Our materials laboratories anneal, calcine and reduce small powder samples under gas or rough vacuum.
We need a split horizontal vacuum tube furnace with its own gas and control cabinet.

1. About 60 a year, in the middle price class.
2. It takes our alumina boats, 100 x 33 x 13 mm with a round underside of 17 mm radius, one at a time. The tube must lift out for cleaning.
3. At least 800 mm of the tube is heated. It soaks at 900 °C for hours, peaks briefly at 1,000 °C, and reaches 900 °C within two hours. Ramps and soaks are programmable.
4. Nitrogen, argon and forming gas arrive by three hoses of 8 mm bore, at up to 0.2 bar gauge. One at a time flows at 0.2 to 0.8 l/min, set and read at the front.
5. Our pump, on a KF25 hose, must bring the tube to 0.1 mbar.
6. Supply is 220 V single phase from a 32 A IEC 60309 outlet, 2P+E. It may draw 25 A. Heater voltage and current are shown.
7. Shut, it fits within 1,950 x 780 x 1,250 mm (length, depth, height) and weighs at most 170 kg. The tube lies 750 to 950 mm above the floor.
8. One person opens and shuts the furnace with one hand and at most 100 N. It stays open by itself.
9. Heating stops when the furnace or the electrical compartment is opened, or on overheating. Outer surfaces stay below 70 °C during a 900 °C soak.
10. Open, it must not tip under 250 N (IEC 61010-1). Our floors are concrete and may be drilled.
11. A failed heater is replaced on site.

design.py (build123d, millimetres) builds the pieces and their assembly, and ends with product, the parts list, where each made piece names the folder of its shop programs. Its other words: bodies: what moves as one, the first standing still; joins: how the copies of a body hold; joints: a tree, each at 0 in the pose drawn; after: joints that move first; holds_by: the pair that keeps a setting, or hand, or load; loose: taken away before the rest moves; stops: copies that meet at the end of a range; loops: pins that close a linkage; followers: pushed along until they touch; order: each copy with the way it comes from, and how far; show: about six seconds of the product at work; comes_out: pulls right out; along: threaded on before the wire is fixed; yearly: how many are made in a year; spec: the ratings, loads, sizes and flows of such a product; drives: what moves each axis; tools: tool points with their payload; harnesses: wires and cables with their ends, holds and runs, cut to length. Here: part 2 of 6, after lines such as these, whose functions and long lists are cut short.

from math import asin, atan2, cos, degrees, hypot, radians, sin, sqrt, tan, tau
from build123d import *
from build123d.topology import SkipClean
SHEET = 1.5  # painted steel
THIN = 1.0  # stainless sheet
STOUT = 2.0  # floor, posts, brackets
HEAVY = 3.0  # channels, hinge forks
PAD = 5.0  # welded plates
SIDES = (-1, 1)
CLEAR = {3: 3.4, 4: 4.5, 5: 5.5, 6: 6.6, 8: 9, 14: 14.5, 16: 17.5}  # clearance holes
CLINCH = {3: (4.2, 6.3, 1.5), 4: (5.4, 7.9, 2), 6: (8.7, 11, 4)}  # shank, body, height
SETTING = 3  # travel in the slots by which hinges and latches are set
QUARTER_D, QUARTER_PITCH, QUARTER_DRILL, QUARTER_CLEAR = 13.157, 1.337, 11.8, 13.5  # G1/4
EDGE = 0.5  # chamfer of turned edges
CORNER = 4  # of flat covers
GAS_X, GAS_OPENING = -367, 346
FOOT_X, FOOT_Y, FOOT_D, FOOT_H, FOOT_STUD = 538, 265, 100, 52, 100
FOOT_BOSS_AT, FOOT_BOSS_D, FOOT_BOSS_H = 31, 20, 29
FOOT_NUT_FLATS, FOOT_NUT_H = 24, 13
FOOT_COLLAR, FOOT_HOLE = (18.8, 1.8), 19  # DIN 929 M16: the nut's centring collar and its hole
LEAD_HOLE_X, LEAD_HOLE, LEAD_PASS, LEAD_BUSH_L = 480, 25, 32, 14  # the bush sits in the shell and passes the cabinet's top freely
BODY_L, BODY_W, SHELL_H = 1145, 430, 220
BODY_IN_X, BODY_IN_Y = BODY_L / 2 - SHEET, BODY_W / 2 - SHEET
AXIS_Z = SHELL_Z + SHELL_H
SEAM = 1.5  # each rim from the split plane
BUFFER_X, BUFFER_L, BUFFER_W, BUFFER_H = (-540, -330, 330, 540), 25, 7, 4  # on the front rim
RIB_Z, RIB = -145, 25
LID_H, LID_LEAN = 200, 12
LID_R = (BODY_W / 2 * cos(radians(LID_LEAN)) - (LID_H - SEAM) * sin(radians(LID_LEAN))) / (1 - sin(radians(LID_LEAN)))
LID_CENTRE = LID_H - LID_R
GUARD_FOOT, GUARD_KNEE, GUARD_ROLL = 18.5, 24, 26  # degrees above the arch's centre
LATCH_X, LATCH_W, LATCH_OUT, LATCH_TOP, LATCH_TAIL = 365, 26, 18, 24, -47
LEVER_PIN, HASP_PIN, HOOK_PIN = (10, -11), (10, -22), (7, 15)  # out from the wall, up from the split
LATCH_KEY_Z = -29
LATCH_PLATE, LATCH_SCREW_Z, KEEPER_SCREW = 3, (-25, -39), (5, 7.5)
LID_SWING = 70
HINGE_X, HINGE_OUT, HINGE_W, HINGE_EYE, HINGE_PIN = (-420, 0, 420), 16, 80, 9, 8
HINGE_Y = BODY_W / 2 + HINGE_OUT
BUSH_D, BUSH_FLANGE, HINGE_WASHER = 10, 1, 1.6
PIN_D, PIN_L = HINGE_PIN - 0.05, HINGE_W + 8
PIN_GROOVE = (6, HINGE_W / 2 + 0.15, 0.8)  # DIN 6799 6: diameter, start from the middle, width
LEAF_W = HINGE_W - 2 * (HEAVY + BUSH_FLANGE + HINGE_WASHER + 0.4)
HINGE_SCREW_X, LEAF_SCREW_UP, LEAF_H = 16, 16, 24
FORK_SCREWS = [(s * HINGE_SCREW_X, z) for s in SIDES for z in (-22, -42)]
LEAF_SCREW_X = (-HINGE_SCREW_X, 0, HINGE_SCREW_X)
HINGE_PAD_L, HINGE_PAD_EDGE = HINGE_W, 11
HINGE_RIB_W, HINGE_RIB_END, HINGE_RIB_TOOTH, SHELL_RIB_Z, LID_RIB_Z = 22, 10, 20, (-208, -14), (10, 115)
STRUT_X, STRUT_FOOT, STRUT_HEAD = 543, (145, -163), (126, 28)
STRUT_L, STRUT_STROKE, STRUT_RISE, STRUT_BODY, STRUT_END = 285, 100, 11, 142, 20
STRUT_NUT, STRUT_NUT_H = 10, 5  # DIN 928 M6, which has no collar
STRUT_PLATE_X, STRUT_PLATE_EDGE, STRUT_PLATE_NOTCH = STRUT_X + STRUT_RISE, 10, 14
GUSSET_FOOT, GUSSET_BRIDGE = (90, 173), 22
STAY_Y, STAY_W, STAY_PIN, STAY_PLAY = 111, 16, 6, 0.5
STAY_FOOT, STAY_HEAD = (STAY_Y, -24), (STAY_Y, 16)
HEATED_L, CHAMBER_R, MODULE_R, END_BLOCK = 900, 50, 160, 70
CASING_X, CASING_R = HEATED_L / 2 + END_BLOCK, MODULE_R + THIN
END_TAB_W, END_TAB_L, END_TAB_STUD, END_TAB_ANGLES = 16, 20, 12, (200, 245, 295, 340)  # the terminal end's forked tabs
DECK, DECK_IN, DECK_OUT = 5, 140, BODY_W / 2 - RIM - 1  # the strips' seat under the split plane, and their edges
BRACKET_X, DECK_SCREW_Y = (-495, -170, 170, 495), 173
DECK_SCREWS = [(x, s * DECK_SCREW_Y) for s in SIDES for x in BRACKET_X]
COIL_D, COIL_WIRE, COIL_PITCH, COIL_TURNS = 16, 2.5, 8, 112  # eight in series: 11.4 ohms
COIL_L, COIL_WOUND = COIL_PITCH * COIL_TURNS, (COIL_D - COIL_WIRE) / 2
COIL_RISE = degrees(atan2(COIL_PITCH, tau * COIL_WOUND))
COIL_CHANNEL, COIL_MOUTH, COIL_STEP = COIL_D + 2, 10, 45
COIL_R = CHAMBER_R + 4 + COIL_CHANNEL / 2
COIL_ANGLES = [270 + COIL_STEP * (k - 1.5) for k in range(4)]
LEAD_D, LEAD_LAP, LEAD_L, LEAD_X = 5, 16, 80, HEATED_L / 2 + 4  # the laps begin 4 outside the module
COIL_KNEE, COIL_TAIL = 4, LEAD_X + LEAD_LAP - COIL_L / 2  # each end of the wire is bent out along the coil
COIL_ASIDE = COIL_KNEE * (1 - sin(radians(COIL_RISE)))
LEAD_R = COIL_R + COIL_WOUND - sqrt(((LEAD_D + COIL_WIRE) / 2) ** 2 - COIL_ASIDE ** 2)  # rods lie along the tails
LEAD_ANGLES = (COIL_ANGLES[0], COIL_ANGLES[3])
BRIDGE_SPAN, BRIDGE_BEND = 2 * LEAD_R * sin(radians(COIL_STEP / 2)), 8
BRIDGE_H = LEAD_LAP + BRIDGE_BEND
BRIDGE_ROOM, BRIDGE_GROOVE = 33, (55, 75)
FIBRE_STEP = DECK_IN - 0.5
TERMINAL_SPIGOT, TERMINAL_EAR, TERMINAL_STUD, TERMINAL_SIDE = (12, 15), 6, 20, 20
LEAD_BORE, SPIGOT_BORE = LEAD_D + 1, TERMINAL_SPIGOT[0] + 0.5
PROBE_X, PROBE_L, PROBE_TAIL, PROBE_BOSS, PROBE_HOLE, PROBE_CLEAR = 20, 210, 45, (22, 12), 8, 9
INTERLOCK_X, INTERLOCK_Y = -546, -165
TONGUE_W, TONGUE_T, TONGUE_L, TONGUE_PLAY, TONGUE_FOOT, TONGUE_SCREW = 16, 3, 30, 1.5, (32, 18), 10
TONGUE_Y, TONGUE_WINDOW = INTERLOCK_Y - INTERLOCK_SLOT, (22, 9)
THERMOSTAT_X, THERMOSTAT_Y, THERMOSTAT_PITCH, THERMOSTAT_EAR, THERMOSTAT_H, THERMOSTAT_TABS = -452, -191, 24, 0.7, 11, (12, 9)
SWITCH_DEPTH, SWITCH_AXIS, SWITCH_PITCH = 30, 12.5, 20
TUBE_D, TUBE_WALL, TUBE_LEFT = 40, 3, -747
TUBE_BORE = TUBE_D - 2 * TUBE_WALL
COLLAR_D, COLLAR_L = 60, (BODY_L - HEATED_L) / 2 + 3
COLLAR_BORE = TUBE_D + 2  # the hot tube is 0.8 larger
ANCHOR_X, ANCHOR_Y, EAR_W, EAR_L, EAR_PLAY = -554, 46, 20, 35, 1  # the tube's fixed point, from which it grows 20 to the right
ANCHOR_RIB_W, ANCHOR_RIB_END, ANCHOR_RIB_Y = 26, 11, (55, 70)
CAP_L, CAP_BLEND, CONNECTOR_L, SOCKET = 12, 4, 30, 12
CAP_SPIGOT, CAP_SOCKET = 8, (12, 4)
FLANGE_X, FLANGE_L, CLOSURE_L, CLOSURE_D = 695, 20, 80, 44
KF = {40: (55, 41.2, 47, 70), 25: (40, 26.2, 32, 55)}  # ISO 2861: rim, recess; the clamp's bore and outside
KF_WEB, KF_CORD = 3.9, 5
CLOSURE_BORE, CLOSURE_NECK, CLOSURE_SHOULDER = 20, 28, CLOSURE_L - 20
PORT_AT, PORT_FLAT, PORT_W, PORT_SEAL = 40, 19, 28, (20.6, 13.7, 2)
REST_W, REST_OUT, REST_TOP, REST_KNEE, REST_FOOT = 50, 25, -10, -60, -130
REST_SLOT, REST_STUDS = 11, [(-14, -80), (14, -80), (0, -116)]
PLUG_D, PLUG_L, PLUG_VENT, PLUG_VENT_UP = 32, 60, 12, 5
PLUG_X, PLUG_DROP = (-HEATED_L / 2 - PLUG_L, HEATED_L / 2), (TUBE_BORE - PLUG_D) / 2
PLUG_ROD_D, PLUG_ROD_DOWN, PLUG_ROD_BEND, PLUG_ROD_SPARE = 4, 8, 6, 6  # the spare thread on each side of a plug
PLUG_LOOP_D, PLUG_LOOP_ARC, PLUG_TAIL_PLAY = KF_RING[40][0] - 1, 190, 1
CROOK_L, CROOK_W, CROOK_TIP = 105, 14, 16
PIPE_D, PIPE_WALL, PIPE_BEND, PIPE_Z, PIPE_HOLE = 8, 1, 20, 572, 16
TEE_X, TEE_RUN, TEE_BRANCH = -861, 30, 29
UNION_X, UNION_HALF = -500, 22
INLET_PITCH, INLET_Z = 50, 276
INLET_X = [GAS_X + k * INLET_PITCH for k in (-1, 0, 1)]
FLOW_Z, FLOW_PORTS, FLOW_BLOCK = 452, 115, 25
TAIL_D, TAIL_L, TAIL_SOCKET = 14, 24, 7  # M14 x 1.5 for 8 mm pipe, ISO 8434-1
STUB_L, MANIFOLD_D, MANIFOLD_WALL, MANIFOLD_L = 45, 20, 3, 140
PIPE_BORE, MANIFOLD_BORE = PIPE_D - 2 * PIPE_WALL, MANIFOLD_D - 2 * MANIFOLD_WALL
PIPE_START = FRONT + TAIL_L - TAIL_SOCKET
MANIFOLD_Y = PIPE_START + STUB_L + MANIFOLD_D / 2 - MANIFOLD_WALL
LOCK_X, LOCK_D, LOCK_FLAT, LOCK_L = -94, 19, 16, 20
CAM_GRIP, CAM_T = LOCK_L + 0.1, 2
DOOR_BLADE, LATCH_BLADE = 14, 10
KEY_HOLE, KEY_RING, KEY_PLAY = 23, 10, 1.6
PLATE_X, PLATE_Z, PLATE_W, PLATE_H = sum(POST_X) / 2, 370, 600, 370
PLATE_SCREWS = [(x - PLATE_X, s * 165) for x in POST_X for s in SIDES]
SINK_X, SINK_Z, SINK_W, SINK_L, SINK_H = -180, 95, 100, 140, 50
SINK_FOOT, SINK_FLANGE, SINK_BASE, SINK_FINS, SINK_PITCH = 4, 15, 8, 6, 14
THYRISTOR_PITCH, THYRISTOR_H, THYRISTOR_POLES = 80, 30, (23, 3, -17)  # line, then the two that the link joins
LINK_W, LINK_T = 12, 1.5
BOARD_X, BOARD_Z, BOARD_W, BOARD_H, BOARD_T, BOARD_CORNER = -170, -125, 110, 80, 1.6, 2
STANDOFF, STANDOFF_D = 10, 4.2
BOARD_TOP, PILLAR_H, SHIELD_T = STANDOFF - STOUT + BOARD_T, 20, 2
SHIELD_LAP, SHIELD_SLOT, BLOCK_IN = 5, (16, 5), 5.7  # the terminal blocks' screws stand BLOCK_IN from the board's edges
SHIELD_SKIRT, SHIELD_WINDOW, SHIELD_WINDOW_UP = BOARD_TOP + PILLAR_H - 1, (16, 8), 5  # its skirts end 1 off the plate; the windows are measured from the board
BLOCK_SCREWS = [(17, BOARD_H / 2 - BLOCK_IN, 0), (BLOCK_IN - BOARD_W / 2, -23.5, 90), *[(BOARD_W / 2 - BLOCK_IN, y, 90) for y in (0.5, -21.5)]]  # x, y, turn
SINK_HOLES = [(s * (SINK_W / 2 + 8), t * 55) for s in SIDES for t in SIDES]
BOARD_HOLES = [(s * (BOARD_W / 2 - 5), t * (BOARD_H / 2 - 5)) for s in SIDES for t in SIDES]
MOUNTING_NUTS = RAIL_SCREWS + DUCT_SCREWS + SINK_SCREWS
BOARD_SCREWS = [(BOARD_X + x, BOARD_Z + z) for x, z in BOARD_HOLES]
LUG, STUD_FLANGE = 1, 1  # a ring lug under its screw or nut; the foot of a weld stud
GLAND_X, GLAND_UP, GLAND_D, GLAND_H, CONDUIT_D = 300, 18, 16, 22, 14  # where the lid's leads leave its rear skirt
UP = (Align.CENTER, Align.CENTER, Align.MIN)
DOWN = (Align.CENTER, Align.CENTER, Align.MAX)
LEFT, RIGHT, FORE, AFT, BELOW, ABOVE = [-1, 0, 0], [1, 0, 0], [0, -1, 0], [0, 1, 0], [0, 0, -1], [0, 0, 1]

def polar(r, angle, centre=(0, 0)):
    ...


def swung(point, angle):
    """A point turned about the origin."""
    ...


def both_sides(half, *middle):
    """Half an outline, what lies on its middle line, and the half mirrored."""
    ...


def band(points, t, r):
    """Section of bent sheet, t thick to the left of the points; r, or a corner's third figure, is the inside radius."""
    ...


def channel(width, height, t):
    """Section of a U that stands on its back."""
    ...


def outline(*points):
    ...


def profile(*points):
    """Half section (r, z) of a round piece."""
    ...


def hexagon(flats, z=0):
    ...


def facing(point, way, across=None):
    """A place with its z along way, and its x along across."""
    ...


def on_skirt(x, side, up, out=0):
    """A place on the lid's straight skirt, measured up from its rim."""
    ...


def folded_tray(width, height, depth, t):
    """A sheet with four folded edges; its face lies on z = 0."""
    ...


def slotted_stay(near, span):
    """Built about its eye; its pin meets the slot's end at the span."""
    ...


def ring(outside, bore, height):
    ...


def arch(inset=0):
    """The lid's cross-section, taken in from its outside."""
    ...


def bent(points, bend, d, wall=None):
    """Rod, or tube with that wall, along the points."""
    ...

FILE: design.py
def make_anchor_rib():
    """Spans the left end wall and carries the tube's two pillars; its narrow ends pass behind strut plate and interlock."""
    (wide, narrow), wall = ANCHOR_RIB_Y, -BODY_IN_X - ANCHOR_X
    half = [(BODY_IN_Y, 0), (BODY_IN_Y, ANCHOR_RIB_END), (narrow, ANCHOR_RIB_END), (wide, ANCHOR_RIB_W)]
    with BuildPart() as rib:
        extrude(outline(*[(wall + out, y) for y, out in both_sides(half)]), -PAD)
        with GridLocations(0, 2 * ANCHOR_Y, 1, 2):
            Hole(6 / 2)  # M6
    return rib.part


def make_shell_strut_plate():
    """Carries gas spring and stay: a gusset from the floor up the rear wall, which bridges the pad and the wall's V."""
    (toe, heel), floor = GUSSET_FOOT, SHEET - SHELL_H
    head = [(y, STAY_FOOT[1] + STRUT_PLATE_EDGE) for y in (BODY_IN_Y, STAY_Y - STRUT_PLATE_EDGE)]
    with BuildPart() as plate:
        with BuildSketch(Plane.YZ) as blank:
            add(outline((toe, floor), (heel, floor), (heel, floor + GUSSET_BRIDGE), (BODY_IN_Y, floor + GUSSET_BRIDGE), *head))
            fillet(blank.vertices().sort_by_distance(STAY_FOOT)[0], CORNER)
            with Locations(STRUT_FOOT):
                Circle(CLEAR[6] / 2, mode=Mode.SUBTRACT)
            with Locations(STAY_FOOT):
                Circle(5 / 2, mode=Mode.SUBTRACT)  # M5
        extrude(amount=PAD / 2, both=True)
    return plate.part


def make_lid_strut_plate():
    """Reaches up the arch past the gas spring's line of thrust, so that the skin takes no moment."""
    low = STAY_HEAD[1] - STRUT_PLATE_EDGE
    with BuildPart() as plate:
        with BuildSketch(Plane.YZ) as blank:
            add(arch(SHEET))
            add(outline((STAY_Y - STRUT_PLATE_EDGE, low), (BODY_W, low), (BODY_W, LID_H), (STRUT_HEAD[0] - STRUT_PLATE_EDGE, LID_H)), mode=Mode.INTERSECT)
            fillet(blank.vertices().sort_by_distance(STAY_HEAD)[0], CORNER)
            with Locations(polar(LID_R - SHEET, GUARD_FOOT, (0, LID_CENTRE))):  # round the guard's nut
                Circle(STRUT_PLATE_NOTCH / 2, mode=Mode.SUBTRACT)
            with Locations(STRUT_HEAD):
                Circle(CLEAR[6] / 2, mode=Mode.SUBTRACT)
            with Locations(STAY_HEAD):
                Circle(5 / 2, mode=Mode.SUBTRACT)  # M5
        extrude(amount=PAD / 2, both=True)
    return plate.part


STAY_RAISED = swung((STAY_Y - HINGE_Y, STAY_HEAD[1]), -LID_SWING)  # its eye from the hinge, with the lid open
STAY_SPAN = hypot(HINGE_Y + STAY_RAISED[0] - STAY_Y, STAY_RAISED[1] - STAY_FOOT[1])


def make_lid_stay():
    """Hangs from the lid by its eye; the end of its slot stops the lid 3 short of the gas springs' stroke."""
    return slotted_stay(STAY_W, STAY_SPAN)


def make_lid_buffer():
    """Silicone, 40 Shore A, at its free size: the lid lands on these 1 before the fibre meets, and the latches squeeze them by 25%."""
    with BuildPart() as buffer:
        with BuildSketch():
            RectangleRounded(BUFFER_L, BUFFER_W, 1)
        extrude(amount=BUFFER_H)
    return buffer.part


# The hinge halves are built about their pin, each with its back upright and toward -y.
FORK_SPAN = (-52, -12)
FORK_CHEEK = [(2 * HEAVY - HINGE_OUT, FORK_SPAN[0]), (HINGE_EYE, FORK_SPAN[0]), (HINGE_EYE, 0), (-HINGE_EYE, 0), (2 * HEAVY - HINGE_OUT, FORK_SPAN[1])]
LEAF_BACK, LEAF_RIM = swung((-HINGE_OUT, SEAM), -LID_LEAN)
LEAF_SPAN = [LEAF_RIM + LEAF_SCREW_UP + s * LEAF_H / 2 for s in SIDES]
LEAF_CHEEK = [(LEAF_BACK + 2 * HEAVY, LEAF_SPAN[1]), (LEAF_BACK + 2 * HEAVY, LEAF_SPAN[0]), (-HINGE_EYE, 0), (HINGE_EYE, 0), (HINGE_EYE, LEAF_SPAN[1])]


def hinge_half(width, back, span, cheek, bore, screws, hole):
    with BuildPart() as half:
        extrude(Pos(0, back, span[0]) * channel(width, 2 * HEAVY + 1, HEAVY), span[1] - span[0])
        with BuildSketch(Plane.YZ.offset(-width / 2), Plane.YZ.offset(width / 2 - HEAVY)):
            add(outline(*cheek))
            Circle(HINGE_EYE)
            Circle(bore / 2, mode=Mode.SUBTRACT)
        extrude(amount=HEAVY)
        with BuildSketch(Plane.XZ), Locations(screws):
            add(hole)
        extrude(amount=-back, mode=Mode.SUBTRACT)
    return half.part


def make_hinge_fork():
    return hinge_half(HINGE_W, -HINGE_OUT, FORK_SPAN, FORK_CHEEK, HINGE_PIN, FORK_SCREWS, SlotOverall(CLEAR[5] + SETTING, CLEAR[5], rotation=90))


def make_hinge_leaf():
    return hinge_half(LEAF_W, LEAF_BACK, LEAF_SPAN, LEAF_CHEEK, BUSH_D, [(x, LEAF_RIM + LEAF_SCREW_UP) for x in LEAF_SCREW_X], Circle(CLEAR[5] / 2))


def make_hinge_pin():
    root, start, width = PIN_GROOVE
    with BuildPart() as pin:
        Cylinder(PIN_D / 2, PIN_L)
        chamfer(pin.edges().filter_by(GeomType.CIRCLE), EDGE)
        with Locations((0, 0, start), (0, 0, -start - width)):
            add(ring(HINGE_PIN, root, width), mode=Mode.SUBTRACT)
    return pin.part


def hinge_pad(screws):
    """A tapped plate behind the wall, as high as its screws need."""
    heights = [z for _, z in screws]
    with BuildPart() as pad:
        with Locations((0, (min(heights) + max(heights)) / 2)):
            Box(HINGE_PAD_L, max(heights) - min(heights) + 2 * HINGE_PAD_EDGE, PAD, align=DOWN)
        with Locations(screws):
            Hole(5 / 2)  # M5
    return pad.part


def make_fork_pad():
    return hinge_pad(FORK_SCREWS)


def make_leaf_pad():
    return hinge_pad([(x, 0) for x in LEAF_SCREW_X])


def make_shell_rib():
    """Leads a hinge's load from the fork's pad down the wall; its tooth fills the wall's V, cropped to clear the bend."""
    (low, high), wall = SHELL_RIB_Z, BODY_IN_Y
    step = FORK_SCREWS[-1][1] - HINGE_PAD_EDGE - 1
    with BuildPart() as rib:
        with BuildSketch(Plane.YZ):
            add(outline((wall, low), (wall, step), (wall - PAD, step), (wall - PAD, high), (wall - HINGE_RIB_W, high), (wall - HINGE_RIB_W, step), (wall - HINGE_RIB_END, low)))
            with Locations((wall, RIB_Z)):
                Trapezoid(2 * (RIB - SHEET * tan(radians(45 / 2))), HINGE_RIB_TOOTH, 45, rotation=-90, align=(Align.CENTER, Align.MIN))
        extrude(amount=HEAVY / 2, both=True)
    return rib.part


def make_lid_rib():
    """Leads the same load from a leaf's pad up into the arch."""
    low, high = LID_RIB_Z
    with BuildPart() as rib:
        with BuildSketch(Plane.YZ):
            add(arch(SHEET))
            add(arch(SHEET + HINGE_RIB_W), mode=Mode.SUBTRACT)
            with Locations((0, low)):
                Rectangle(BODY_W, high - low, align=Align.MIN, mode=Mode.INTERSECT)
        extrude(amount=HEAVY / 2, both=True)
        with Locations(on_skirt(0, 1, LEAF_SCREW_UP, -SHEET)):
            Box(HINGE_PAD_L, 2 * HINGE_PAD_EDGE + 2, 2 * PAD, mode=Mode.SUBTRACT)
    return rib.part


# ---------------------------------------------------------------- Heating chamber: each half is built as it lies in the lower shell

CASING_LEAN, CASING_W = 5, 360
CASING_LIP = (MODULE_R - DECK * sin(radians(CASING_LEAN))) / cos(radians(CASING_LEAN))
CASING_SECTION = both_sides([(CASING_W / 2, -DECK), (CASING_LIP, -DECK)], (0, -MODULE_R / sin(radians(CASING_LEAN)), MODULE_R))
SHELF = (COLLAR_D / 2 + 4, 99, BODY_IN_X - CASING_X - 1)  # from, to, reach: covers the terminals beside the collar
LEADS = [polar(LEAD_R, angle) for angle in LEAD_ANGLES]
STRIP_SLOT, STRIP_PITCH, STRIP_SLOTS, STRIP_SLOT_Y = (40, 10), 50, 6, 189
STRIP_REACH, STRIP_EAR, STRIP_CORNER, STRIP_GROWTH = BODY_IN_X - 1, (48, 102), 2, 4
STRIP_SLOT_X = [(a + b) / 2 + STRIP_PITCH * (k - (STRIP_SLOTS - 1) / 2) for a, b in zip(BRACKET_X, BRACKET_X[1:]) for k in range(STRIP_SLOTS)]


def half_round(outer, inner):
    """Section of a fibre piece: flush with the split plane, and stepped down under the strips."""
    with BuildSketch() as section:
        Circle(outer)
        Circle(inner, mode=Mode.SUBTRACT)
        add(outline(*both_sides([(FIBRE_STEP, 0), (FIBRE_STEP, -DECK), (BODY_W, -DECK), (BODY_W, BODY_W)])), mode=Mode.SUBTRACT)
    return section.sketch


def with_probe_holes(blank, d):
    with BuildPart() as piece:
        add(blank)
        with GridLocations(2 * PROBE_X, 0, 2, 1):
            Hole(d / 2)
    return piece.part


def coil_channels():
    """Section of the four keyhole channels, whose lips keep the coils behind the hot face."""
    with BuildSketch() as channels, PolarLocations(COIL_R, len(COIL_ANGLES), COIL_ANGLES[0], len(COIL_ANGLES) * COIL_STEP):
        Circle(COIL_CHANNEL / 2)
        Rectangle(COIL_CHANNEL, COIL_MOUTH, align=(Align.MAX, Align.CENTER))
    return channels.sketch


def make_upper_module():
    """A vacuum-formed half shell with routed channels; the strips hold it in its casing."""
    with BuildPart() as module:
        with BuildSketch(Plane.YZ):
            add(half_round(MODULE_R, CHAMBER_R))
            add(coil_channels(), mode=Mode.SUBTRACT)
        extrude(amount=HEATED_L / 2, both=True)
    return module.part


def make_lower_module():
    return with_probe_holes(make_upper_module(), PROBE_HOLE)


def make_end_block():
    with BuildPart() as block:
        extrude(Plane.YZ * half_round(MODULE_R, COLLAR_D / 2), END_BLOCK)
        with BuildSketch(Plane.YZ):  # room for the tails and bridges
            Circle(BRIDGE_GROOVE[1])
            Circle(BRIDGE_GROOVE[0], mode=Mode.SUBTRACT)
        extrude(amount=BRIDGE_ROOM, mode=Mode.SUBTRACT)
    return block.part


def make_lead_block():
    with BuildPart() as block:
        add(make_end_block())
        with Locations(Plane.YZ.offset(END_BLOCK)), Locations(LEADS):
            CounterBoreHole(LEAD_BORE / 2, SPIGOT_BORE / 2, TERMINAL_SPIGOT[1])
    return block.part


def make_half_collar():
    with BuildPart() as collar:
        extrude(Plane.YZ * half_round(COLLAR_D / 2, COLLAR_BORE / 2), COLLAR_L)
    return collar.part


EAR_NOTCH_X, EAR_NOTCH_W, EAR_NOTCH_H = -ANCHOR_X - HEATED_L / 2, EAR_W + 2 * EAR_PLAY, HEAVY + EAR_PLAY


def make_notched_collar():
    """The two on the left, which let the tube's ears out."""
    with BuildPart() as collar:
        add(make_half_collar())
        with Locations((EAR_NOTCH_X, 0)):
            Box(EAR_NOTCH_W, 2 * COLLAR_D, EAR_NOTCH_H, align=DOWN, mode=Mode.SUBTRACT)
    return collar.part


def make_upper_casing():
    with BuildPart() as casing:
        extrude(Plane.YZ * band(CASING_SECTION, THIN, THIN), CASING_X, both=True)
        with Locations(DECK_SCREWS):
            Hole(CLEAR[5] / 2)  # wide, for its growth
    return casing.part


def make_lower_casing():
    return with_probe_holes(make_upper_casing(), PROBE_CLEAR)


def make_casing_end():
    with BuildPart() as end:
        with BuildSketch(Plane.YZ):
            Circle(CASING_R)
            Circle(COLLAR_D / 2 + 0.5, mode=Mode.SUBTRACT)
            with Locations((0, -DECK - 3)):
                Rectangle(BODY_W, BODY_W, align=(Align.CENTER, Align.MIN), mode=Mode.SUBTRACT)
        extrude(amount=THIN)
    return end.part


def end_tab():
    """Folds back over the casing, and slides under the nut of a stud; built at the top."""
    seat = CASING_R + STUD_FLANGE
    with BuildPart() as tab:
        extrude(Plane.XZ * band([(-END_TAB_L, seat), (0, seat), (0, MODULE_R - 2)], THIN, THIN), END_TAB_W / 2, both=True)
        with BuildSketch(Plane.XY.offset(seat)):
            SlotCenterPoint((-END_TAB_L, 0), (1 - END_TAB_STUD, 0), CLEAR[5])
        extrude(amount=THIN, mode=Mode.SUBTRACT)
    return tab.part


def make_terminal_end():
    """Draws off the lead-outs, so that the heater lifts out of its casing."""
    shelf = band([(SHELF[2], -DECK), (0, -DECK), (0, -DECK - 5)], THIN, THIN)
    with BuildPart() as end:
        add(make_casing_end())
        for s in SIDES:
            extrude(Plane.XZ.offset(s * SHELF[0]) * shelf, s * (SHELF[1] - SHELF[0]))
        with Locations([Rot(angle - 90, 0, 0) for angle in END_TAB_ANGLES]):
            add(end_tab())
        with Locations(Plane.YZ), Locations(LEADS):
            Hole(SPIGOT_BORE / 2)
    return end.part


def strip(reach, slots):
    """Covers the air jacket and laps the module and the end blocks; built about its row of screws."""
    with BuildPart() as cover:
        with BuildSketch():
            with Locations((0, DECK_IN - DECK_SCREW_Y)):
                RectangleRounded(2 * reach, DECK_OUT - DECK_IN, STRIP_CORNER, align=(Align.CENTER, Align.MIN))
            with Locations([(x, 0) for x in BRACKET_X]):
                SlotOverall(CLEAR[4] + STRIP_GROWTH, CLEAR[4], mode=Mode.SUBTRACT)
            with Locations([(x, STRIP_SLOT_Y - DECK_SCREW_Y) for x in slots]):
                SlotOverall(*STRIP_SLOT, mode=Mode.SUBTRACT)
        extrude(amount=SHEET)
    return cover.part


INTERLOCK_SCREWS = [(INTERLOCK_X + s * SWITCH_PITCH / 2, INTERLOCK_Y) for s in SIDES]
TONGUE_SCREWS = [(x, TONGUE_Y + TONGUE_SCREW) for x, _ in INTERLOCK_SCREWS]
THERMOSTAT_SCREWS = [(THERMOSTAT_X + s * THERMOSTAT_PITCH / 2, THERMOSTAT_Y) for s in SIDES]


def make_front_strip():
    """An ear at each end covers the bay beside the casing. In the shell it carries interlock and thermostat; turned over, in the lid, the tongue."""
    with BuildPart() as cover:
        add(strip(STRIP_REACH, STRIP_SLOT_X[:-1]))
        with BuildSketch(), Locations((0, DECK_OUT - DECK_SCREW_Y)), GridLocations(2 * STRIP_REACH - STRIP_EAR[0], 0, 2, 1):
            RectangleRounded(*STRIP_EAR, STRIP_CORNER, align=(Align.CENTER, Align.MAX))
        extrude(amount=SHEET)
        with BuildSketch(), Locations((0, -DECK_SCREW_Y)):
            with Locations((-INTERLOCK_X, -TONGUE_Y)):
                RectangleRounded(*TONGUE_WINDOW, STRIP_CORNER)
            with Locations([(-x, -y) for x, y in INTERLOCK_SCREWS] + [(x, -y) for x, y in TONGUE_SCREWS]):
                Circle(CLINCH[4][0] / 2)
            with Locations([(-x, -y) for x, y in THERMOSTAT_SCREWS]):
                Circle(CLINCH[3][0] / 2)
        extrude(amount=SHEET, mode=Mode.SUBTRACT)
    return cover.part


def make_rear_strip():
    """Stops short of the gas springs."""
    return strip(CASING_X + THIN, STRIP_SLOT_X)


def make_heating_coil():
    """Its straight tails stand out of the module, where bridges and lead-outs are welded along them."""
    with BuildPart() as turn:
        with BuildLine():
            helix = Helix(COIL_PITCH, COIL_PITCH, COIL_WOUND)
        with BuildSketch(Plane(helix @ 0, z_dir=helix % 0)):
            Circle(COIL_WIRE / 2)
        sweep(path=helix, is_frenet=True)
    with BuildPart() as tail:
        with BuildLine(Plane.YZ.offset(COIL_WOUND)) as path:
            knee = CenterArc(polar(COIL_KNEE, COIL_RISE - 90), COIL_KNEE, 90 + COIL_RISE, 90 - COIL_RISE)
            Line(knee @ 1, (-COIL_ASIDE, -COIL_TAIL))
        with BuildSketch(Plane(helix @ 0, z_dir=helix % 0)):
            Circle(COIL_WIRE / 2)
        sweep(path=path.wire())
    turns = [Pos(0, 0, k * COIL_PITCH) * turn.part for k in range(COIL_TURNS)]
    with SkipClean():
        return tail.part.fuse(*turns, Pos(0, 0, COIL_L) * Rot(180, 0, 0) * tail.part, glue=True, tol=1e-3)


BRIDGE_PATH = both_sides([(-BRIDGE_SPAN / 2, 0, 0), (-BRIDGE_SPAN / 2, 0, BRIDGE_H)])


def make_coil_bridge():
    return bent(BRIDGE_PATH, BRIDGE_BEND, LEAD_D)


def make_lead_out():
    with BuildPart() as rod:
        Cylinder(LEAD_D / 2, LEAD_L, align=UP)
    return rod.part


# ---------------------------------------------------------------- Process tube and gas line

TUBE_L = FLANGE_X - FLANGE_L - TUBE_LEFT
CONNECTOR_X = TUBE_LEFT - CAP_L
LINK_X = TEE_X + TEE_RUN - SOCKET
LINK_L = CONNECTOR_X - CONNECTOR_L + SOCKET - LINK_X
FEED_PATH = [(0, 0, AXIS_Z - TEE_BRANCH + SOCKET - PIPE_Z), (0, 0, 0), (UNION_X - UNION_HALF + SOCKET - TEE_X, 0, 0)]
SUPPLY_DROP = FLOW_Z + FLOW_PORTS / 2 - PIPE_Z
SUPPLY_PATH = [(0, PIPE_START, SUPPLY_DROP), (0, 0, SUPPLY_DROP), (0, 0, 0), (UNION_X + UNION_HALF - SOCKET - GAS_X, 0, 0)]
RISER_H = FLOW_Z - FLOW_PORTS / 2 - INLET_Z
RISER_PATH = [(0, 0, MANIFOLD_D / 2 - MANIFOLD_WALL), (0, 0, RISER_H), (0, PIPE_START - MANIFOLD_Y, RISER_H)]
PLUG_TAIL = PLUG_X[0] - TUBE_LEFT - CAP_SPIGOT - PLUG_TAIL_PLAY
PLUG_HOOK_PATH = [(0, 0, -PLUG_TAIL), (0, 0, CROOK_L), (CROOK_W, 0, CROOK_L), (CROOK_W, 0, CROOK_L - CROOK_TIP)]
PLUG_LOOP_Z, PLUG_LOOP_R = FLANGE_X + KF_WEB / 2 - PLUG_X[1], (PLUG_LOOP_D - PLUG_ROD_D) / 2
PLUG_LOOP_CENTRE = (PLUG_ROD_DOWN + PLUG_DROP, 0)  # the tube's axis
PLUG_LOOP_START = degrees(asin(PLUG_ROD_BEND / (PLUG_LOOP_R - PLUG_ROD_BEND)))
PLUG_KNEE = polar(PLUG_LOOP_R - PLUG_ROD_BEND, PLUG_LOOP_START, PLUG_LOOP_CENTRE)  # centre of the bend from the spoke into the loop


def kf_face(size, bore, neck, z=0, way=1):
    """Half section of a KF flange from its bore round to its neck: the face at z, the back toward way."""
    rim, recess = KF[size][0] / 2, KF[size][1] / 2
    points = [(bore / 2, 2.5), (recess, 2.5), (recess, 0), (rim, 0), (rim, 3), (neck / 2, 3 + (rim - neck / 2) * tan(radians(15)))]
    return [(r, z + way * depth) for r, depth in points]


def make_process_tube():
    return ring(TUBE_D, TUBE_BORE, TUBE_L)


def make_tube_ear():
    """One on each side holds the tube along and about its axis, so that the gas line takes no load; built about its bolt."""
    with BuildPart() as ear:
        with Locations((0, TUBE_D / 2 - ANCHOR_Y)):
            Box(EAR_W, EAR_L, HEAVY, align=(Align.CENTER, Align.MIN, Align.MAX))
        fillet(ear.edges().filter_by(Axis.Z).group_by(Axis.Y)[-1], CORNER)
        Hole(CLEAR[6] / 2)
    return ear.part


CAP_CONE = [(TUBE_D / 2, 2), (10, CAP_L)]
CAP_BACK = [(TUBE_BORE / 2 - 0.2 - EDGE, -CAP_SPIGOT), (TUBE_BORE / 2 - 0.2, 1 - CAP_SPIGOT), (TUBE_BORE / 2 - 0.2, 0), (TUBE_D / 2, 0)]
FLANGE_FACE = kf_face(40, TUBE_BORE, TUBE_D)  # KF40 flange
CLOSURE_INLET = kf_face(40, CLOSURE_BORE, CLOSURE_D)  # KF40 flange
CLOSURE_OUTLET = kf_face(25, CLOSURE_BORE, CLOSURE_NECK, CLOSURE_L, -1)  # KF25 flange


def make_tube_cap():
    """The tube's reduced end: a spigot in the tube, and a socket for the weld connector."""
    with BuildPart() as cap:
        revolve(profile((0, -CAP_SPIGOT), *CAP_BACK, *CAP_CONE, (0, CAP_L)), Axis.Z)
        fillet(cap.edges().filter_by(GeomType.CIRCLE).sort_by(Axis.Z)[-2], CAP_BLEND)
        with Locations((0, 0, CAP_L)):
            CounterBoreHole(PIPE_BORE / 2, CAP_SOCKET[0] / 2, CAP_SOCKET[1])
    return cap.part


def make_tube_flange():
    with BuildPart() as flange:
        revolve(profile(*FLANGE_FACE, (TUBE_D / 2, FLANGE_L), (TUBE_BORE / 2, FLANGE_L)), Axis.Z)
    return flange.part


def make_closure():
    """Joins the tube to the vacuum valve; gauge, relief and exhaust ports on three flats."""
    with BuildPart() as closure:
        revolve(profile(*CLOSURE_INLET, (CLOSURE_D / 2, CLOSURE_SHOULDER), (CLOSURE_NECK / 2, CLOSURE_SHOULDER), *reversed(CLOSURE_OUTLET)), Axis.Z)
        top, back, bottom = [facing((x * PORT_FLAT, y * PORT_FLAT, PORT_AT), (x, y, 0), (0, 0, 1)) for x, y in ((1, 0), (0, -1), (-1, 0))]
        with Locations(top, back, bottom):
            Box(PORT_W, CLOSURE_D, CLOSURE_D, align=UP, mode=Mode.SUBTRACT)
        with Locations(top, back):
            Hole(QUARTER_D / 2, PORT_FLAT)  # G1/4
        with Locations(bottom):
            CounterBoreHole(PIPE_BORE / 2, PIPE_D / 2, TAIL_SOCKET, PORT_FLAT)
    return closure.part


def make_tube_rest():
    """Takes the weight of closure, valves and pump hose off the fibre collar; the tube slides in it as it grows."""
    with BuildPart() as rest:
        extrude(Plane.XZ * band([(REST_OUT, REST_TOP), (REST_OUT, REST_KNEE), (0, REST_KNEE), (0, REST_FOOT)], HEAVY, HEAVY + 1), REST_W / 2, both=True)
        corners = rest.edges().filter_by(Axis.X).group_by(Axis.Z)
        fillet(corners[0] + corners[-1], CORNER)
        with BuildSketch(Plane.YZ):
            Circle(TUBE_D / 2)
            with Locations(REST_STUDS):  # slots, to set its height
                SlotOverall(REST_SLOT, CLEAR[5], rotation=90)
        extrude(amount=REST_OUT + HEAVY, mode=Mode.SUBTRACT)
    return rest.part


def make_tube_plug():
    """Keeps the heat from the tube's ends; gas passes over it and through its vent."""
    with BuildPart() as plug:
        Cylinder(PLUG_D / 2, PLUG_L, align=UP)
        with Locations((PLUG_VENT_UP, 0)):
            Hole(PLUG_VENT / 2)
        with Locations((-PLUG_ROD_DOWN, 0)):
            Hole(CLEAR[4] / 2)
    return plug.part


def make_plug_rod():
    """The near plug's rod: its loop lies in the centring ring, between the two KF40 flanges, and keeps the plug from moving either way."""
    with BuildPart() as rod:
        with BuildLine(Plane.XY.offset(PLUG_LOOP_Z)) as loop:
            CenterArc(PLUG_KNEE, PLUG_ROD_BEND, -90, 90 + PLUG_LOOP_START)
            CenterArc(PLUG_LOOP_CENTRE, PLUG_LOOP_R, PLUG_LOOP_START, PLUG_LOOP_ARC)
        with BuildLine() as path:
            FilletPolyline((0, 0, -PLUG_ROD_SPARE), (0, 0, PLUG_LOOP_Z), (PLUG_KNEE[0], 0, PLUG_LOOP_Z), radius=PLUG_ROD_BEND)
            add(loop.line)
        with BuildSketch(Plane.XY.offset(-PLUG_ROD_SPARE)):
            Circle(PLUG_ROD_D / 2)
        sweep(path=path.wire())
    return rod.part


def make_plug_hook():
    """The far plug's rod: its tail finds the tube's cap, and its crook looks toward the loading end."""
    return bent(PLUG_HOOK_PATH, PLUG_ROD_BEND, PLUG_ROD_D)


def make_link_pipe():
    return ring(PIPE_D, PIPE_BORE, LINK_L)


def make_pipe_stub():
    return ring(PIPE_D, PIPE_BORE, STUB_L)


def make_feed_pipe():
    return bent(FEED_PATH, PIPE_BEND, PIPE_D, PIPE_WALL)


def make_supply_pipe():
    return bent(SUPPLY_PATH, PIPE_BEND, PIPE_D, PIPE_WALL)


def make_riser_pipe():
    return bent(RISER_PATH, PIPE_BEND, PIPE_D, PIPE_WALL)


def make_manifold():
    with BuildPart() as manifold:
        with BuildSketch(Plane.YZ):
            Circle(MANIFOLD_D / 2)
            Circle(MANIFOLD_BORE / 2, mode=Mode.SUBTRACT)
        extrude(amount=MANIFOLD_L / 2, both=True)
        Cylinder(PIPE_D / 2, MANIFOLD_D, align=UP, mode=Mode.SUBTRACT)
        with Locations(Plane.XZ), GridLocations(INLET_PITCH, 0, len(INLET_X), 1):
            Cylinder(PIPE_D / 2, MANIFOLD_D, align=UP, mode=Mode.SUBTRACT)
    return manifold.part


MANIFOLD_SPIGOT = [(MANIFOLD_BORE / 2 - 0.2 - EDGE, -2), (MANIFOLD_BORE / 2 - 0.2, EDGE - 2), (MANIFOLD_BORE / 2 - 0.2, 0), (MANIFOLD_D / 2, 0)]


def make_manifold_cap():
    with BuildPart() as cap:
        revolve(profile((0, MANIFOLD_SPIGOT[0][1]), *MANIFOLD_SPIGOT, (MANIFOLD_D / 2, MANIFOLD_WALL), (0, MANIFOLD_WALL)), Axis.Z)
    return cap.part


# ---------------------------------------------------------------- Electrics that are made


def make_mounting_plate():
    with BuildPart() as plate:
        with BuildSketch():
            RectangleRounded(PLATE_W, PLATE_H, CORNER)
        extrude(amount=-STOUT)
        with Locations(PLATE_SCREWS):
            Hole(CLEAR[6] / 2)
        with Locations(MOUNTING_NUTS):
            Hole(CLINCH[4][0] / 2)
        with Locations(BOARD_SCREWS):
            Hole(STANDOFF_D / 2)
    return plate.part


def make_heat_sink():
    """An extrusion that stands on its two outer fins, with the thyristor module on its back."""
    root = SINK_H - SINK_BASE
    with BuildPart() as sink:
        with BuildSketch(Plane.XZ) as section:
            with Locations((0, SINK_H)):
                Rectangle(SINK_W, SINK_BASE, align=(Align.CENTER, Align.MAX))
                with GridLocations(SINK_W - SINK_FOOT, 0, 2, 1):
                    Rectangle(SINK_FOOT, SINK_H, align=(Align.CENTER, Align.MAX))
            with GridLocations(SINK_PITCH, 0, SINK_FINS, 1):
                add(outline(*both_sides([(1, 2 * SINK_FOOT), (SINK_FOOT / 2, root)])))
            with GridLocations(SINK_W + SINK_FLANGE, 0, 2, 1):
                Rectangle(SINK_FLANGE, SINK_FOOT, align=(Align.CENTER, Align.MIN))
            fillet(section.vertices(), 0.8)
        extrude(amount=SINK_L / 2, both=True)
        with Locations(SINK_HOLES):
            Hole(CLEAR[4] / 2)
        with GridLocations(0, THYRISTOR_PITCH, 1, 2):
            Hole(5 / 2)  # M5
    return sink.part


def make_thyristor_link():
    """Joins the module's second and third pole, which puts its thyristors in inverse parallel."""
    poles = [(0, y) for y in THYRISTOR_POLES[1:]]
    with BuildPart() as link:
        with BuildSketch():
            SlotCenterPoint((0, sum(THYRISTOR_POLES[1:]) / 2), poles[0], LINK_W)
            with Locations(poles):
                Circle(CLEAR[5] / 2, mode=Mode.SUBTRACT)
        extrude(amount=LINK_T)
    return link.part

def make_trigger_board():
    """Fires the two thyristors at the phase angle that the controller asks for."""
    with BuildPart() as board:
        with BuildSketch():
            RectangleRounded(BOARD_W, BOARD_H, BOARD_CORNER)
        extrude(amount=BOARD_T)
        with Locations(BOARD_HOLES):
            Hole(3.2 / 2)
    return board.part


def make_board_shield():
    """A hood over the trigger board, which is live with the door open; wires enter by the windows, and a screwdriver by the slots."""
    width, height = BOARD_W + 2 * SHIELD_LAP, BOARD_H + 2 * SHIELD_LAP
    blocks = [Pos(x, y) * Rot(0, 0, turn) for x, y, turn in BLOCK_SCREWS]
    with BuildPart() as shield:
        with Locations((0, 0, SHIELD_T)):
            add(folded_tray(width, height, SHIELD_SKIRT + SHIELD_T, SHIELD_T))
        with BuildSketch(), Locations(blocks):
            SlotOverall(*SHIELD_SLOT)
        extrude(amount=SHIELD_T, mode=Mode.SUBTRACT)
        with BuildSketch(*[block * facing((0, 0, SHIELD_WINDOW_UP - PILLAR_H), FORE, RIGHT) for block in blocks]):
            RectangleRounded(*SHIELD_WINDOW, SHIELD_T)
        extrude(amount=BLOCK_IN + SHIELD_LAP, both=True, mode=Mode.SUBTRACT)
        with Locations(BOARD_HOLES):
            Hole(CLEAR[3] / 2)
    return shield.part


# ---------------------------------------------------------------- Standard parts

NUT = {3: (5.5, 2.4), 4: (7, 3.2), 5: (8, 4.7), 16: (24, 14.8)}  # ISO 4032: flats, height
BUTTON_HEAD = {4: (7.6, 2.2, 2.5), 5: (9.5, 2.75, 3), 6: (10.5, 3.3, 4)}  # ISO 7380: head, height, key
HEX_HEAD = {4: (7, 2.8), 5: (8, 3.5), 6: (10, 4), 8: (13, 5.3)}  # ISO 4017
PAN_HEAD = {3: (5.6, 2.4), 4: (8, 3.1), 5: (9.5, 3.7)}  # ISO 7045
WASHER = {4: (9, 4.3, 0.8), 5: (10, 5.3, 1)}  # ISO 7089
LARGE_WASHER = (23, 8.4, 4)  # DIN 6340, M8: thick enough to bridge the pilots' holes


def hex_body(flats, low, high):
    corner, edge = flats / 2 / cos(radians(30)) + 0.1, flats / 16
    with BuildPart() as body:
        extrude(hexagon(flats, low), high - low)
        revolve(profile((0, low), (flats / 2 - 0.1, low), (corner, low + edge), (corner, high - edge), (flats / 2 - 0.1, high), (0, high)), Axis.Z, mode=Mode.INTERSECT)
    return body.part


def make_nut(d, flats=None, height=None):
    with BuildPart() as nut:
        add(hex_body(flats or NUT[d][0], 0, height or NUT[d][1]))
        Hole(d / 2)
    return nut.part


def make_foot_weld_nut():
    with BuildPart() as nut:
        extrude(hexagon(FOOT_NUT_FLATS), FOOT_NUT_H)
        Cylinder(FOOT_COLLAR[0] / 2, FOOT_NUT_H + FOOT_COLLAR[1], align=UP)
        Hole(16 / 2)
    return nut.part


def make_ball_stud_nut():
    with BuildPart() as nut:
        Box(STRUT_NUT, STRUT_NUT, STRUT_NUT_H, align=UP)
        Hole(6 / 2)
    return nut.part


def shank(d, length):
    tip = min(0.12 * d, 0.6)
    return [(0, -length), (d / 2 - tip, -length), (d / 2, tip - length), (d / 2, 0)]


def make_button_screw(d, length):
    head, height, key = BUTTON_HEAD[d]
    with BuildPart() as screw:
        revolve(profile(*shank(d, length), (head / 2, 0), (head / 2, 0.15 * height), (0.42 * head, 0.55 * height), (0.27 * head, height), (0, height)), Axis.Z)
        extrude(hexagon(key, 0.35 * height), height, mode=Mode.SUBTRACT)
    return screw.part


def make_pan_screw(d, length):
    head, height = PAN_HEAD[d]
    with BuildPart() as screw:
        revolve(profile(*shank(d, length), (head / 2, 0), (head / 2, height), (0, height)), Axis.Z)
        fillet(screw.edges().filter_by(GeomType.CIRCLE).sort_by(Axis.Z)[-1], height / 2)
        with Locations((0, 0, height)), PolarLocations(0, 2, 0, 180):
            Box(0.9 * d, 0.2 * d, height, mode=Mode.SUBTRACT)
    return screw.part


def make_hex_bolt(d, length):
    with BuildPart() as bolt:
        revolve(profile(*shank(d, length), (0, 0)), Axis.Z)
        add(hex_body(HEX_HEAD[d][0], 0, HEX_HEAD[d][1]))
    return bolt.part


def make_clinch_nut(d):
    neck, body, height = CLINCH[d]
    with BuildPart() as nut:
        Cylinder(body / 2, height, align=UP)
        Cylinder(neck / 2, 0.9, align=DOWN)
        Hole(d / 2)
    return nut.part


def make_weld_stud(d, length, foot=None):
    with BuildPart() as stud:
        Cylinder(d / 2, length, align=UP)
        Cylinder((foot or d + 1.5) / 2, STUD_FLANGE, align=UP)
    return stud.part


def make_pillar(d, flats, height, stud, tapped):
    with BuildPart() as pillar:
        revolve(profile(*shank(d, stud), (0, 0)), Axis.Z)
        add(hex_body(flats, 0, height))
        with Locations((0, 0, height)):
            Hole(d / 2, tapped)
    return pillar.part


def make_pivot_screw():
    """Its shoulder seats on z = 0."""
    with BuildPart() as screw:
        revolve(profile(*shank(5, 6), (3, 0), (3, 4), (5, 4), (5, 8.5), (0, 8.5)), Axis.Z)
        extrude(hexagon(3, 6), 3, mode=Mode.SUBTRACT)
    return screw.part


def make_hinge_bush():
    with BuildPart() as bush:
        Cylinder(15 / 2, BUSH_FLANGE, align=UP)
        Cylinder(BUSH_D / 2, 5.5 - BUSH_FLANGE, align=DOWN)
        Hole(HINGE_PIN / 2 + 0.01)
    return bush.part


def make_pin_clip():
    with BuildPart() as clip:
        add(ring(12, 6, 0.7))
        Box(6, 5.2, 2, align=(Align.MIN, Align.CENTER, Align.CENTER), mode=Mode.SUBTRACT)
    return clip.part


def make_foot_pad():
    """Anchored to the floor when the furnace is installed: left free with the lid open, it tips at about 225 N on the handle."""
    with BuildPart() as pad:
        revolve(profile((0, 0), (FOOT_D / 2, 0), (FOOT_D / 2, 8), (FOOT_D / 2 - 3, 12), (16, 32), (0, 32)), Axis.Z)
        with PolarLocations(FOOT_BOSS_AT, 2):  # bosses for M8 floor anchors
            Cylinder(FOOT_BOSS_D / 2, FOOT_BOSS_H, align=UP)
            Hole(CLEAR[8] / 2)
        with Locations((0, 0, 26)):
            Sphere(10.5, mode=Mode.SUBTRACT)
    return pad.part


def make_foot_stud():
    with BuildPart() as stud:
        with Locations((0, 0, 26)):
            Sphere(10.5)
            Cylinder(7, FOOT_H - 26, align=UP)
        add(hex_body(21, FOOT_H - 9, FOOT_H))
        with Locations((0, 0, FOOT_H)):
            Cylinder(16 / 2, FOOT_STUD, align=UP)
    return stud.part


def make_pipe_grommet():
    r, bore = PIPE_HOLE / 2, PIPE_D / 2 + 0.5
    with BuildPart() as grommet:
        revolve(profile((bore, 2), (r + 2, 2), (r + 3, 0), (r, 0), (r, -SHEET), (r + 1, -SHEET), (r - 0.5, -SHEET - 3), (bore, -SHEET - 3)), Axis.Z)
    return grommet.part


def make_conduit_gland():
    with BuildPart() as gland:
        Cylinder(GLAND_D / 2 + 1.5, GLAND_H, align=UP)
        fillet(gland.edges().sort_by(Axis.Z)[-1], 2)
        add(hex_body(20, 0, 6))
        Cylinder(GLAND_D / 2, 6, align=DOWN)
        with Locations((0, 0, GLAND_H)):
            CounterBoreHole(11 / 2, CONDUIT_D / 2, GLAND_H - 4)
    return gland.part


def make_lead_bush():
    """Leads the wires across the gap from the cabinet into the lower shell."""
    with BuildPart() as bush:
        Cylinder(LEAD_HOLE / 2 + 3.5, 4, align=UP)
        Cylinder(LEAD_HOLE / 2 - 0.5, LEAD_BUSH_L, align=DOWN)
        Hole(18 / 2)
        fillet(bush.edges().filter_by(GeomType.CIRCLE).sort_by(SortBy.RADIUS)[:2], 1.5)
    return bush.part


# ---------------------------------------------------------------- Bought units: latches, lock, gas springs


def make_latch_base():
    """The latch's pieces are built shut, on the wall at y = 0 and the split plane at z = 0."""
    with BuildPart() as base:
        with BuildSketch(Plane.YZ):
            add(outline((0, -4), (0, LATCH_TAIL + 1), (LATCH_PLATE, LATCH_TAIL + 1), (LATCH_PLATE, -18), (LEVER_PIN[0], -15), (LEVER_PIN[0], -7)))
            with Locations(LEVER_PIN):
                Circle(4)
        extrude(amount=LATCH_W / 2 - 2.8, both=True)
        with Locations(Plane.YZ), Locations(LEVER_PIN):
            Cylinder(1.5, LATCH_W - 2.6)
        with BuildSketch(Plane.XZ), Locations([(0, z) for z in LATCH_SCREW_Z]):  # slots, to set it from outside with the lever raised
            SlotOverall(CLEAR[4] + SETTING, CLEAR[4], rotation=90)
        extrude(amount=-LATCH_PLATE, mode=Mode.SUBTRACT)
    return base.part


def make_latch_lever():
    with BuildPart() as lever:
        extrude(Plane.YZ * outline((7, -3.5), (LATCH_OUT, -3.5), (LATCH_OUT, LATCH_TAIL), (13, LATCH_TAIL), (13, LATCH_TAIL + 5), (2, LATCH_TAIL + 5), (2, -10)), LATCH_W / 2 - 1.3, both=True)
        Box(LATCH_W - 5.2, 2 * LATCH_OUT - 2.6, 4 * -LATCH_TAIL, mode=Mode.SUBTRACT)
        with Locations(Plane.YZ), Locations(LEVER_PIN):
            Hole(1.55)
        with Locations(Plane.YZ), Locations(HASP_PIN):
            Cylinder(1.5, LATCH_W)
        with Locations(facing((0, LATCH_OUT + 2, LATCH_KEY_Z), (0, 1, 0), (1, 0, 0))):  # the lock's cylinder
            Cylinder(5.5, 14, align=DOWN)
            fillet(lever.edges().sort_by(Axis.Y)[-1], 1.5)
            Box(2.1, 6.1, LATCH_BLADE + 2, align=DOWN, mode=Mode.SUBTRACT)
    return lever.part


def make_latch_hasp():
    with BuildPart() as hasp:
        with BuildSketch(Plane.YZ):
            with BuildLine():
                ThreePointArc((LATCH_OUT, -2), (15.5, 13), (7, LATCH_TOP))
                Polyline((7, LATCH_TOP), (1, LATCH_TOP), (3, -26), (9, -26))
                ThreePointArc((9, -26), (15.5, -17), (LATCH_OUT, -2))
            make_face()
        extrude(amount=LATCH_W / 2, both=True)
        with BuildSketch(Plane.YZ):
            with BuildLine():
                ThreePointArc((LATCH_OUT - 1, -2), (14.5, 12.7), (5.5, LATCH_TOP))
                Polyline((5.5, LATCH_TOP), (0, LATCH_TOP + 1), (0, -30), (LATCH_OUT + 2, -30), (LATCH_OUT + 2, -2), (LATCH_OUT - 1, -2))
            make_face()
        extrude(amount=LATCH_W / 2 - 1.1, both=True, mode=Mode.SUBTRACT)
        with Locations(Plane.YZ):
            with Locations(HOOK_PIN):
                Cylinder(1.5, LATCH_W)
            with Locations(HASP_PIN):
                Hole(1.55)
    return hasp.part


def make_latch_keeper():
    heel = [polar(up, 90 + LID_LEAN, (0, SEAM)) for up in (2, 20)]
    with BuildPart() as keeper:
        extrude(Plane.YZ * outline(heel[0], (12.5, 8), (12.5, HOOK_PIN[1]), (4, HOOK_PIN[1]), (0, heel[1][1]), heel[1]), LATCH_W / 2 - 3, both=True)
        with BuildSketch(Plane.YZ):
            SlotCenterPoint((HOOK_PIN[0] + 1, HOOK_PIN[1]), HOOK_PIN, 3.1)
        extrude(amount=LATCH_W, both=True, mode=Mode.SUBTRACT)
        with Locations((0, -BODY_W / 2)), Locations([on_skirt(s * KEEPER_SCREW[0], 1, KEEPER_SCREW[1]) for s in SIDES]):
            Cylinder(3 / 2, 5, align=UP, mode=Mode.SUBTRACT)
    return keeper.part


def make_key(bow, blade):
    with BuildPart() as key:
        with BuildSketch(Plane.YZ):
            with Locations((0, -blade)):
                Rectangle(6, blade + 12, align=(Align.CENTER, Align.MIN))
            with Locations((0, KEY_HOLE - 6)):
                Ellipse(bow / 2, 11.5)
            with Locations((0, KEY_HOLE)):
                Circle(2.5, mode=Mode.SUBTRACT)
            with Locations((3.4, -5)), GridLocations(0, 3, 1, 3):
                RegularPolygon(1.4, 4, mode=Mode.SUBTRACT)
        extrude(amount=1, both=True)
    return key.part


def make_key_ring():
    with BuildPart() as piece:
        Torus(KEY_RING, 0.8)
    return piece.part


def make_lock_barrel():
    with BuildPart() as barrel:
        Cylinder(LOCK_D / 2, LOCK_L, align=DOWN)
        Box(2 * LOCK_D, LOCK_FLAT, 2 * LOCK_L, mode=Mode.INTERSECT)
        Cylinder(14, 4, align=UP)
        chamfer(barrel.edges().sort_by(Axis.Z)[-1], 2)
        Hole(6.55)
    return barrel.part


def make_lock_plug():
    with BuildPart() as plug:
        with Locations((0, 0, 4)):
            Cylinder(6.5, CAM_GRIP + 4, align=DOWN)
            Box(8, 8, CAM_GRIP + CAM_T + 3.8, align=DOWN)
            Box(2.1, 6.1, DOOR_BLADE + 4, align=DOWN, mode=Mode.SUBTRACT)
        with Locations((0, 0, -CAM_GRIP - CAM_T)):
            Cylinder(5 / 2, 7, align=UP, mode=Mode.SUBTRACT)
    return plug.part


def make_lock_cam():
    with BuildPart() as cam:
        with BuildSketch(Plane.XY.offset(-CAM_GRIP)):
            SlotCenterPoint((-13.5, 0), (0, 0), 16)
            Rectangle(8, 8, mode=Mode.SUBTRACT)
        extrude(amount=-CAM_T)
    return cam.part


def ball_socket():
    """A gas spring's end, about its ball; the spring runs along z, the stud along x."""
    with BuildPart() as socket:
        with Locations(Plane.YZ.offset(3)):
            Cylinder(8, 10, align=DOWN)
        with Locations((0, 0, 6.4)):
            Cylinder(5, STRUT_END - 6.4, align=UP)
        Sphere(5.1, mode=Mode.SUBTRACT)
    return socket.part


def make_gas_spring_tube():
    with BuildPart() as tube:
        with Locations((0, 0, STRUT_END)):
            Cylinder(9, STRUT_BODY, align=UP)
        fillet(tube.edges().filter_by(GeomType.CIRCLE), 2)
        with Locations((0, 0, STRUT_END + 6)):
            Cylinder(4.05, STRUT_BODY, align=UP, mode=Mode.SUBTRACT)
        add(ball_socket())
    return tube.part


def make_gas_spring_rod():
    with BuildPart() as rod:
        with Locations((0, 0, STRUT_END)):
            Cylinder(4, STRUT_L - 2 * STRUT_END - 8 - STRUT_STROKE, align=UP)
        add(ball_socket())
    return rod.part


def make_ball_stud():
    with BuildPart() as stud:
        revolve(profile(*shank(6, 12.5), (2.7, 0), (2.7, STRUT_RISE), (0, STRUT_RISE)), Axis.Z)
        extrude(hexagon(8), 4)
        with Locations((0, 0, STRUT_RISE)):
            Sphere(5)
    return stud.part


# ---------------------------------------------------------------- Bought units: gas and vacuum


def ferrule_end(reach):
    """One leg of a twin-ferrule fitting for 8 mm pipe, with its nut."""
    with BuildPart() as leg:
        with Locations((0, 0, reach)):  # the nut's round nose
            Cylinder(7, 6, align=DOWN)
        fillet(leg.edges().sort_by(Axis.Z)[-1], 2)
        Cylinder(6, reach - 2, align=UP)
        add(hex_body(16, reach - 15, reach - 4))
        with Locations((0, 0, reach)):
            Hole(PIPE_D / 2, SOCKET)
    return leg.part


def make_tee():
    legs = [(facing((0, 0, 0), (1, 0, 0), (0, 1, 0)), TEE_RUN), (facing((0, 0, 0), (0, 0, -1), (1, 0, 0)), TEE_BRANCH)]
    with BuildPart() as tee:
        Box(16, 14, 16)
        chamfer(tee.edges(), 0.8)
        with Locations(facing((0, 0, 0), (-1, 0, 0), (0, 1, 0))):  # the spare port is plugged
            add(ferrule_end(TEE_RUN))
            Cylinder(PIPE_D / 2, TEE_RUN - 1, align=UP)
        for place, reach in legs:
            add(place * ferrule_end(reach))
        with Locations([place for place, _ in legs]), Locations((0, 0, -3.5)):
            Cylinder(PIPE_BORE / 2, TEE_RUN, align=UP, mode=Mode.SUBTRACT)
    return tee.part


def make_union():
    with BuildPart() as union:
        with Locations(Rot(0, 0, 0), Rot(180, 0, 0)):
            add(ferrule_end(UNION_HALF))
        add(hex_body(14, -3, 3))
        Hole(PIPE_BORE / 2)
    return union.part


def make_weld_connector():
    with BuildPart() as connector:
        add([ferrule_end(CONNECTOR_L), hex_body(14, 4, 11)])
        Cylinder(6, 4, align=DOWN)
        Hole(PIPE_BORE / 2)
    return connector.part


def make_ferrule_nut():
    """Its shoulder bears on the tail's end at z = 0."""
    with BuildPart() as nut:
        add(hex_body(17, -8, 7))
        Cylinder(TAIL_D / 2, 8, align=DOWN, mode=Mode.SUBTRACT)
        Hole(PIPE_D / 2)
    return nut.part
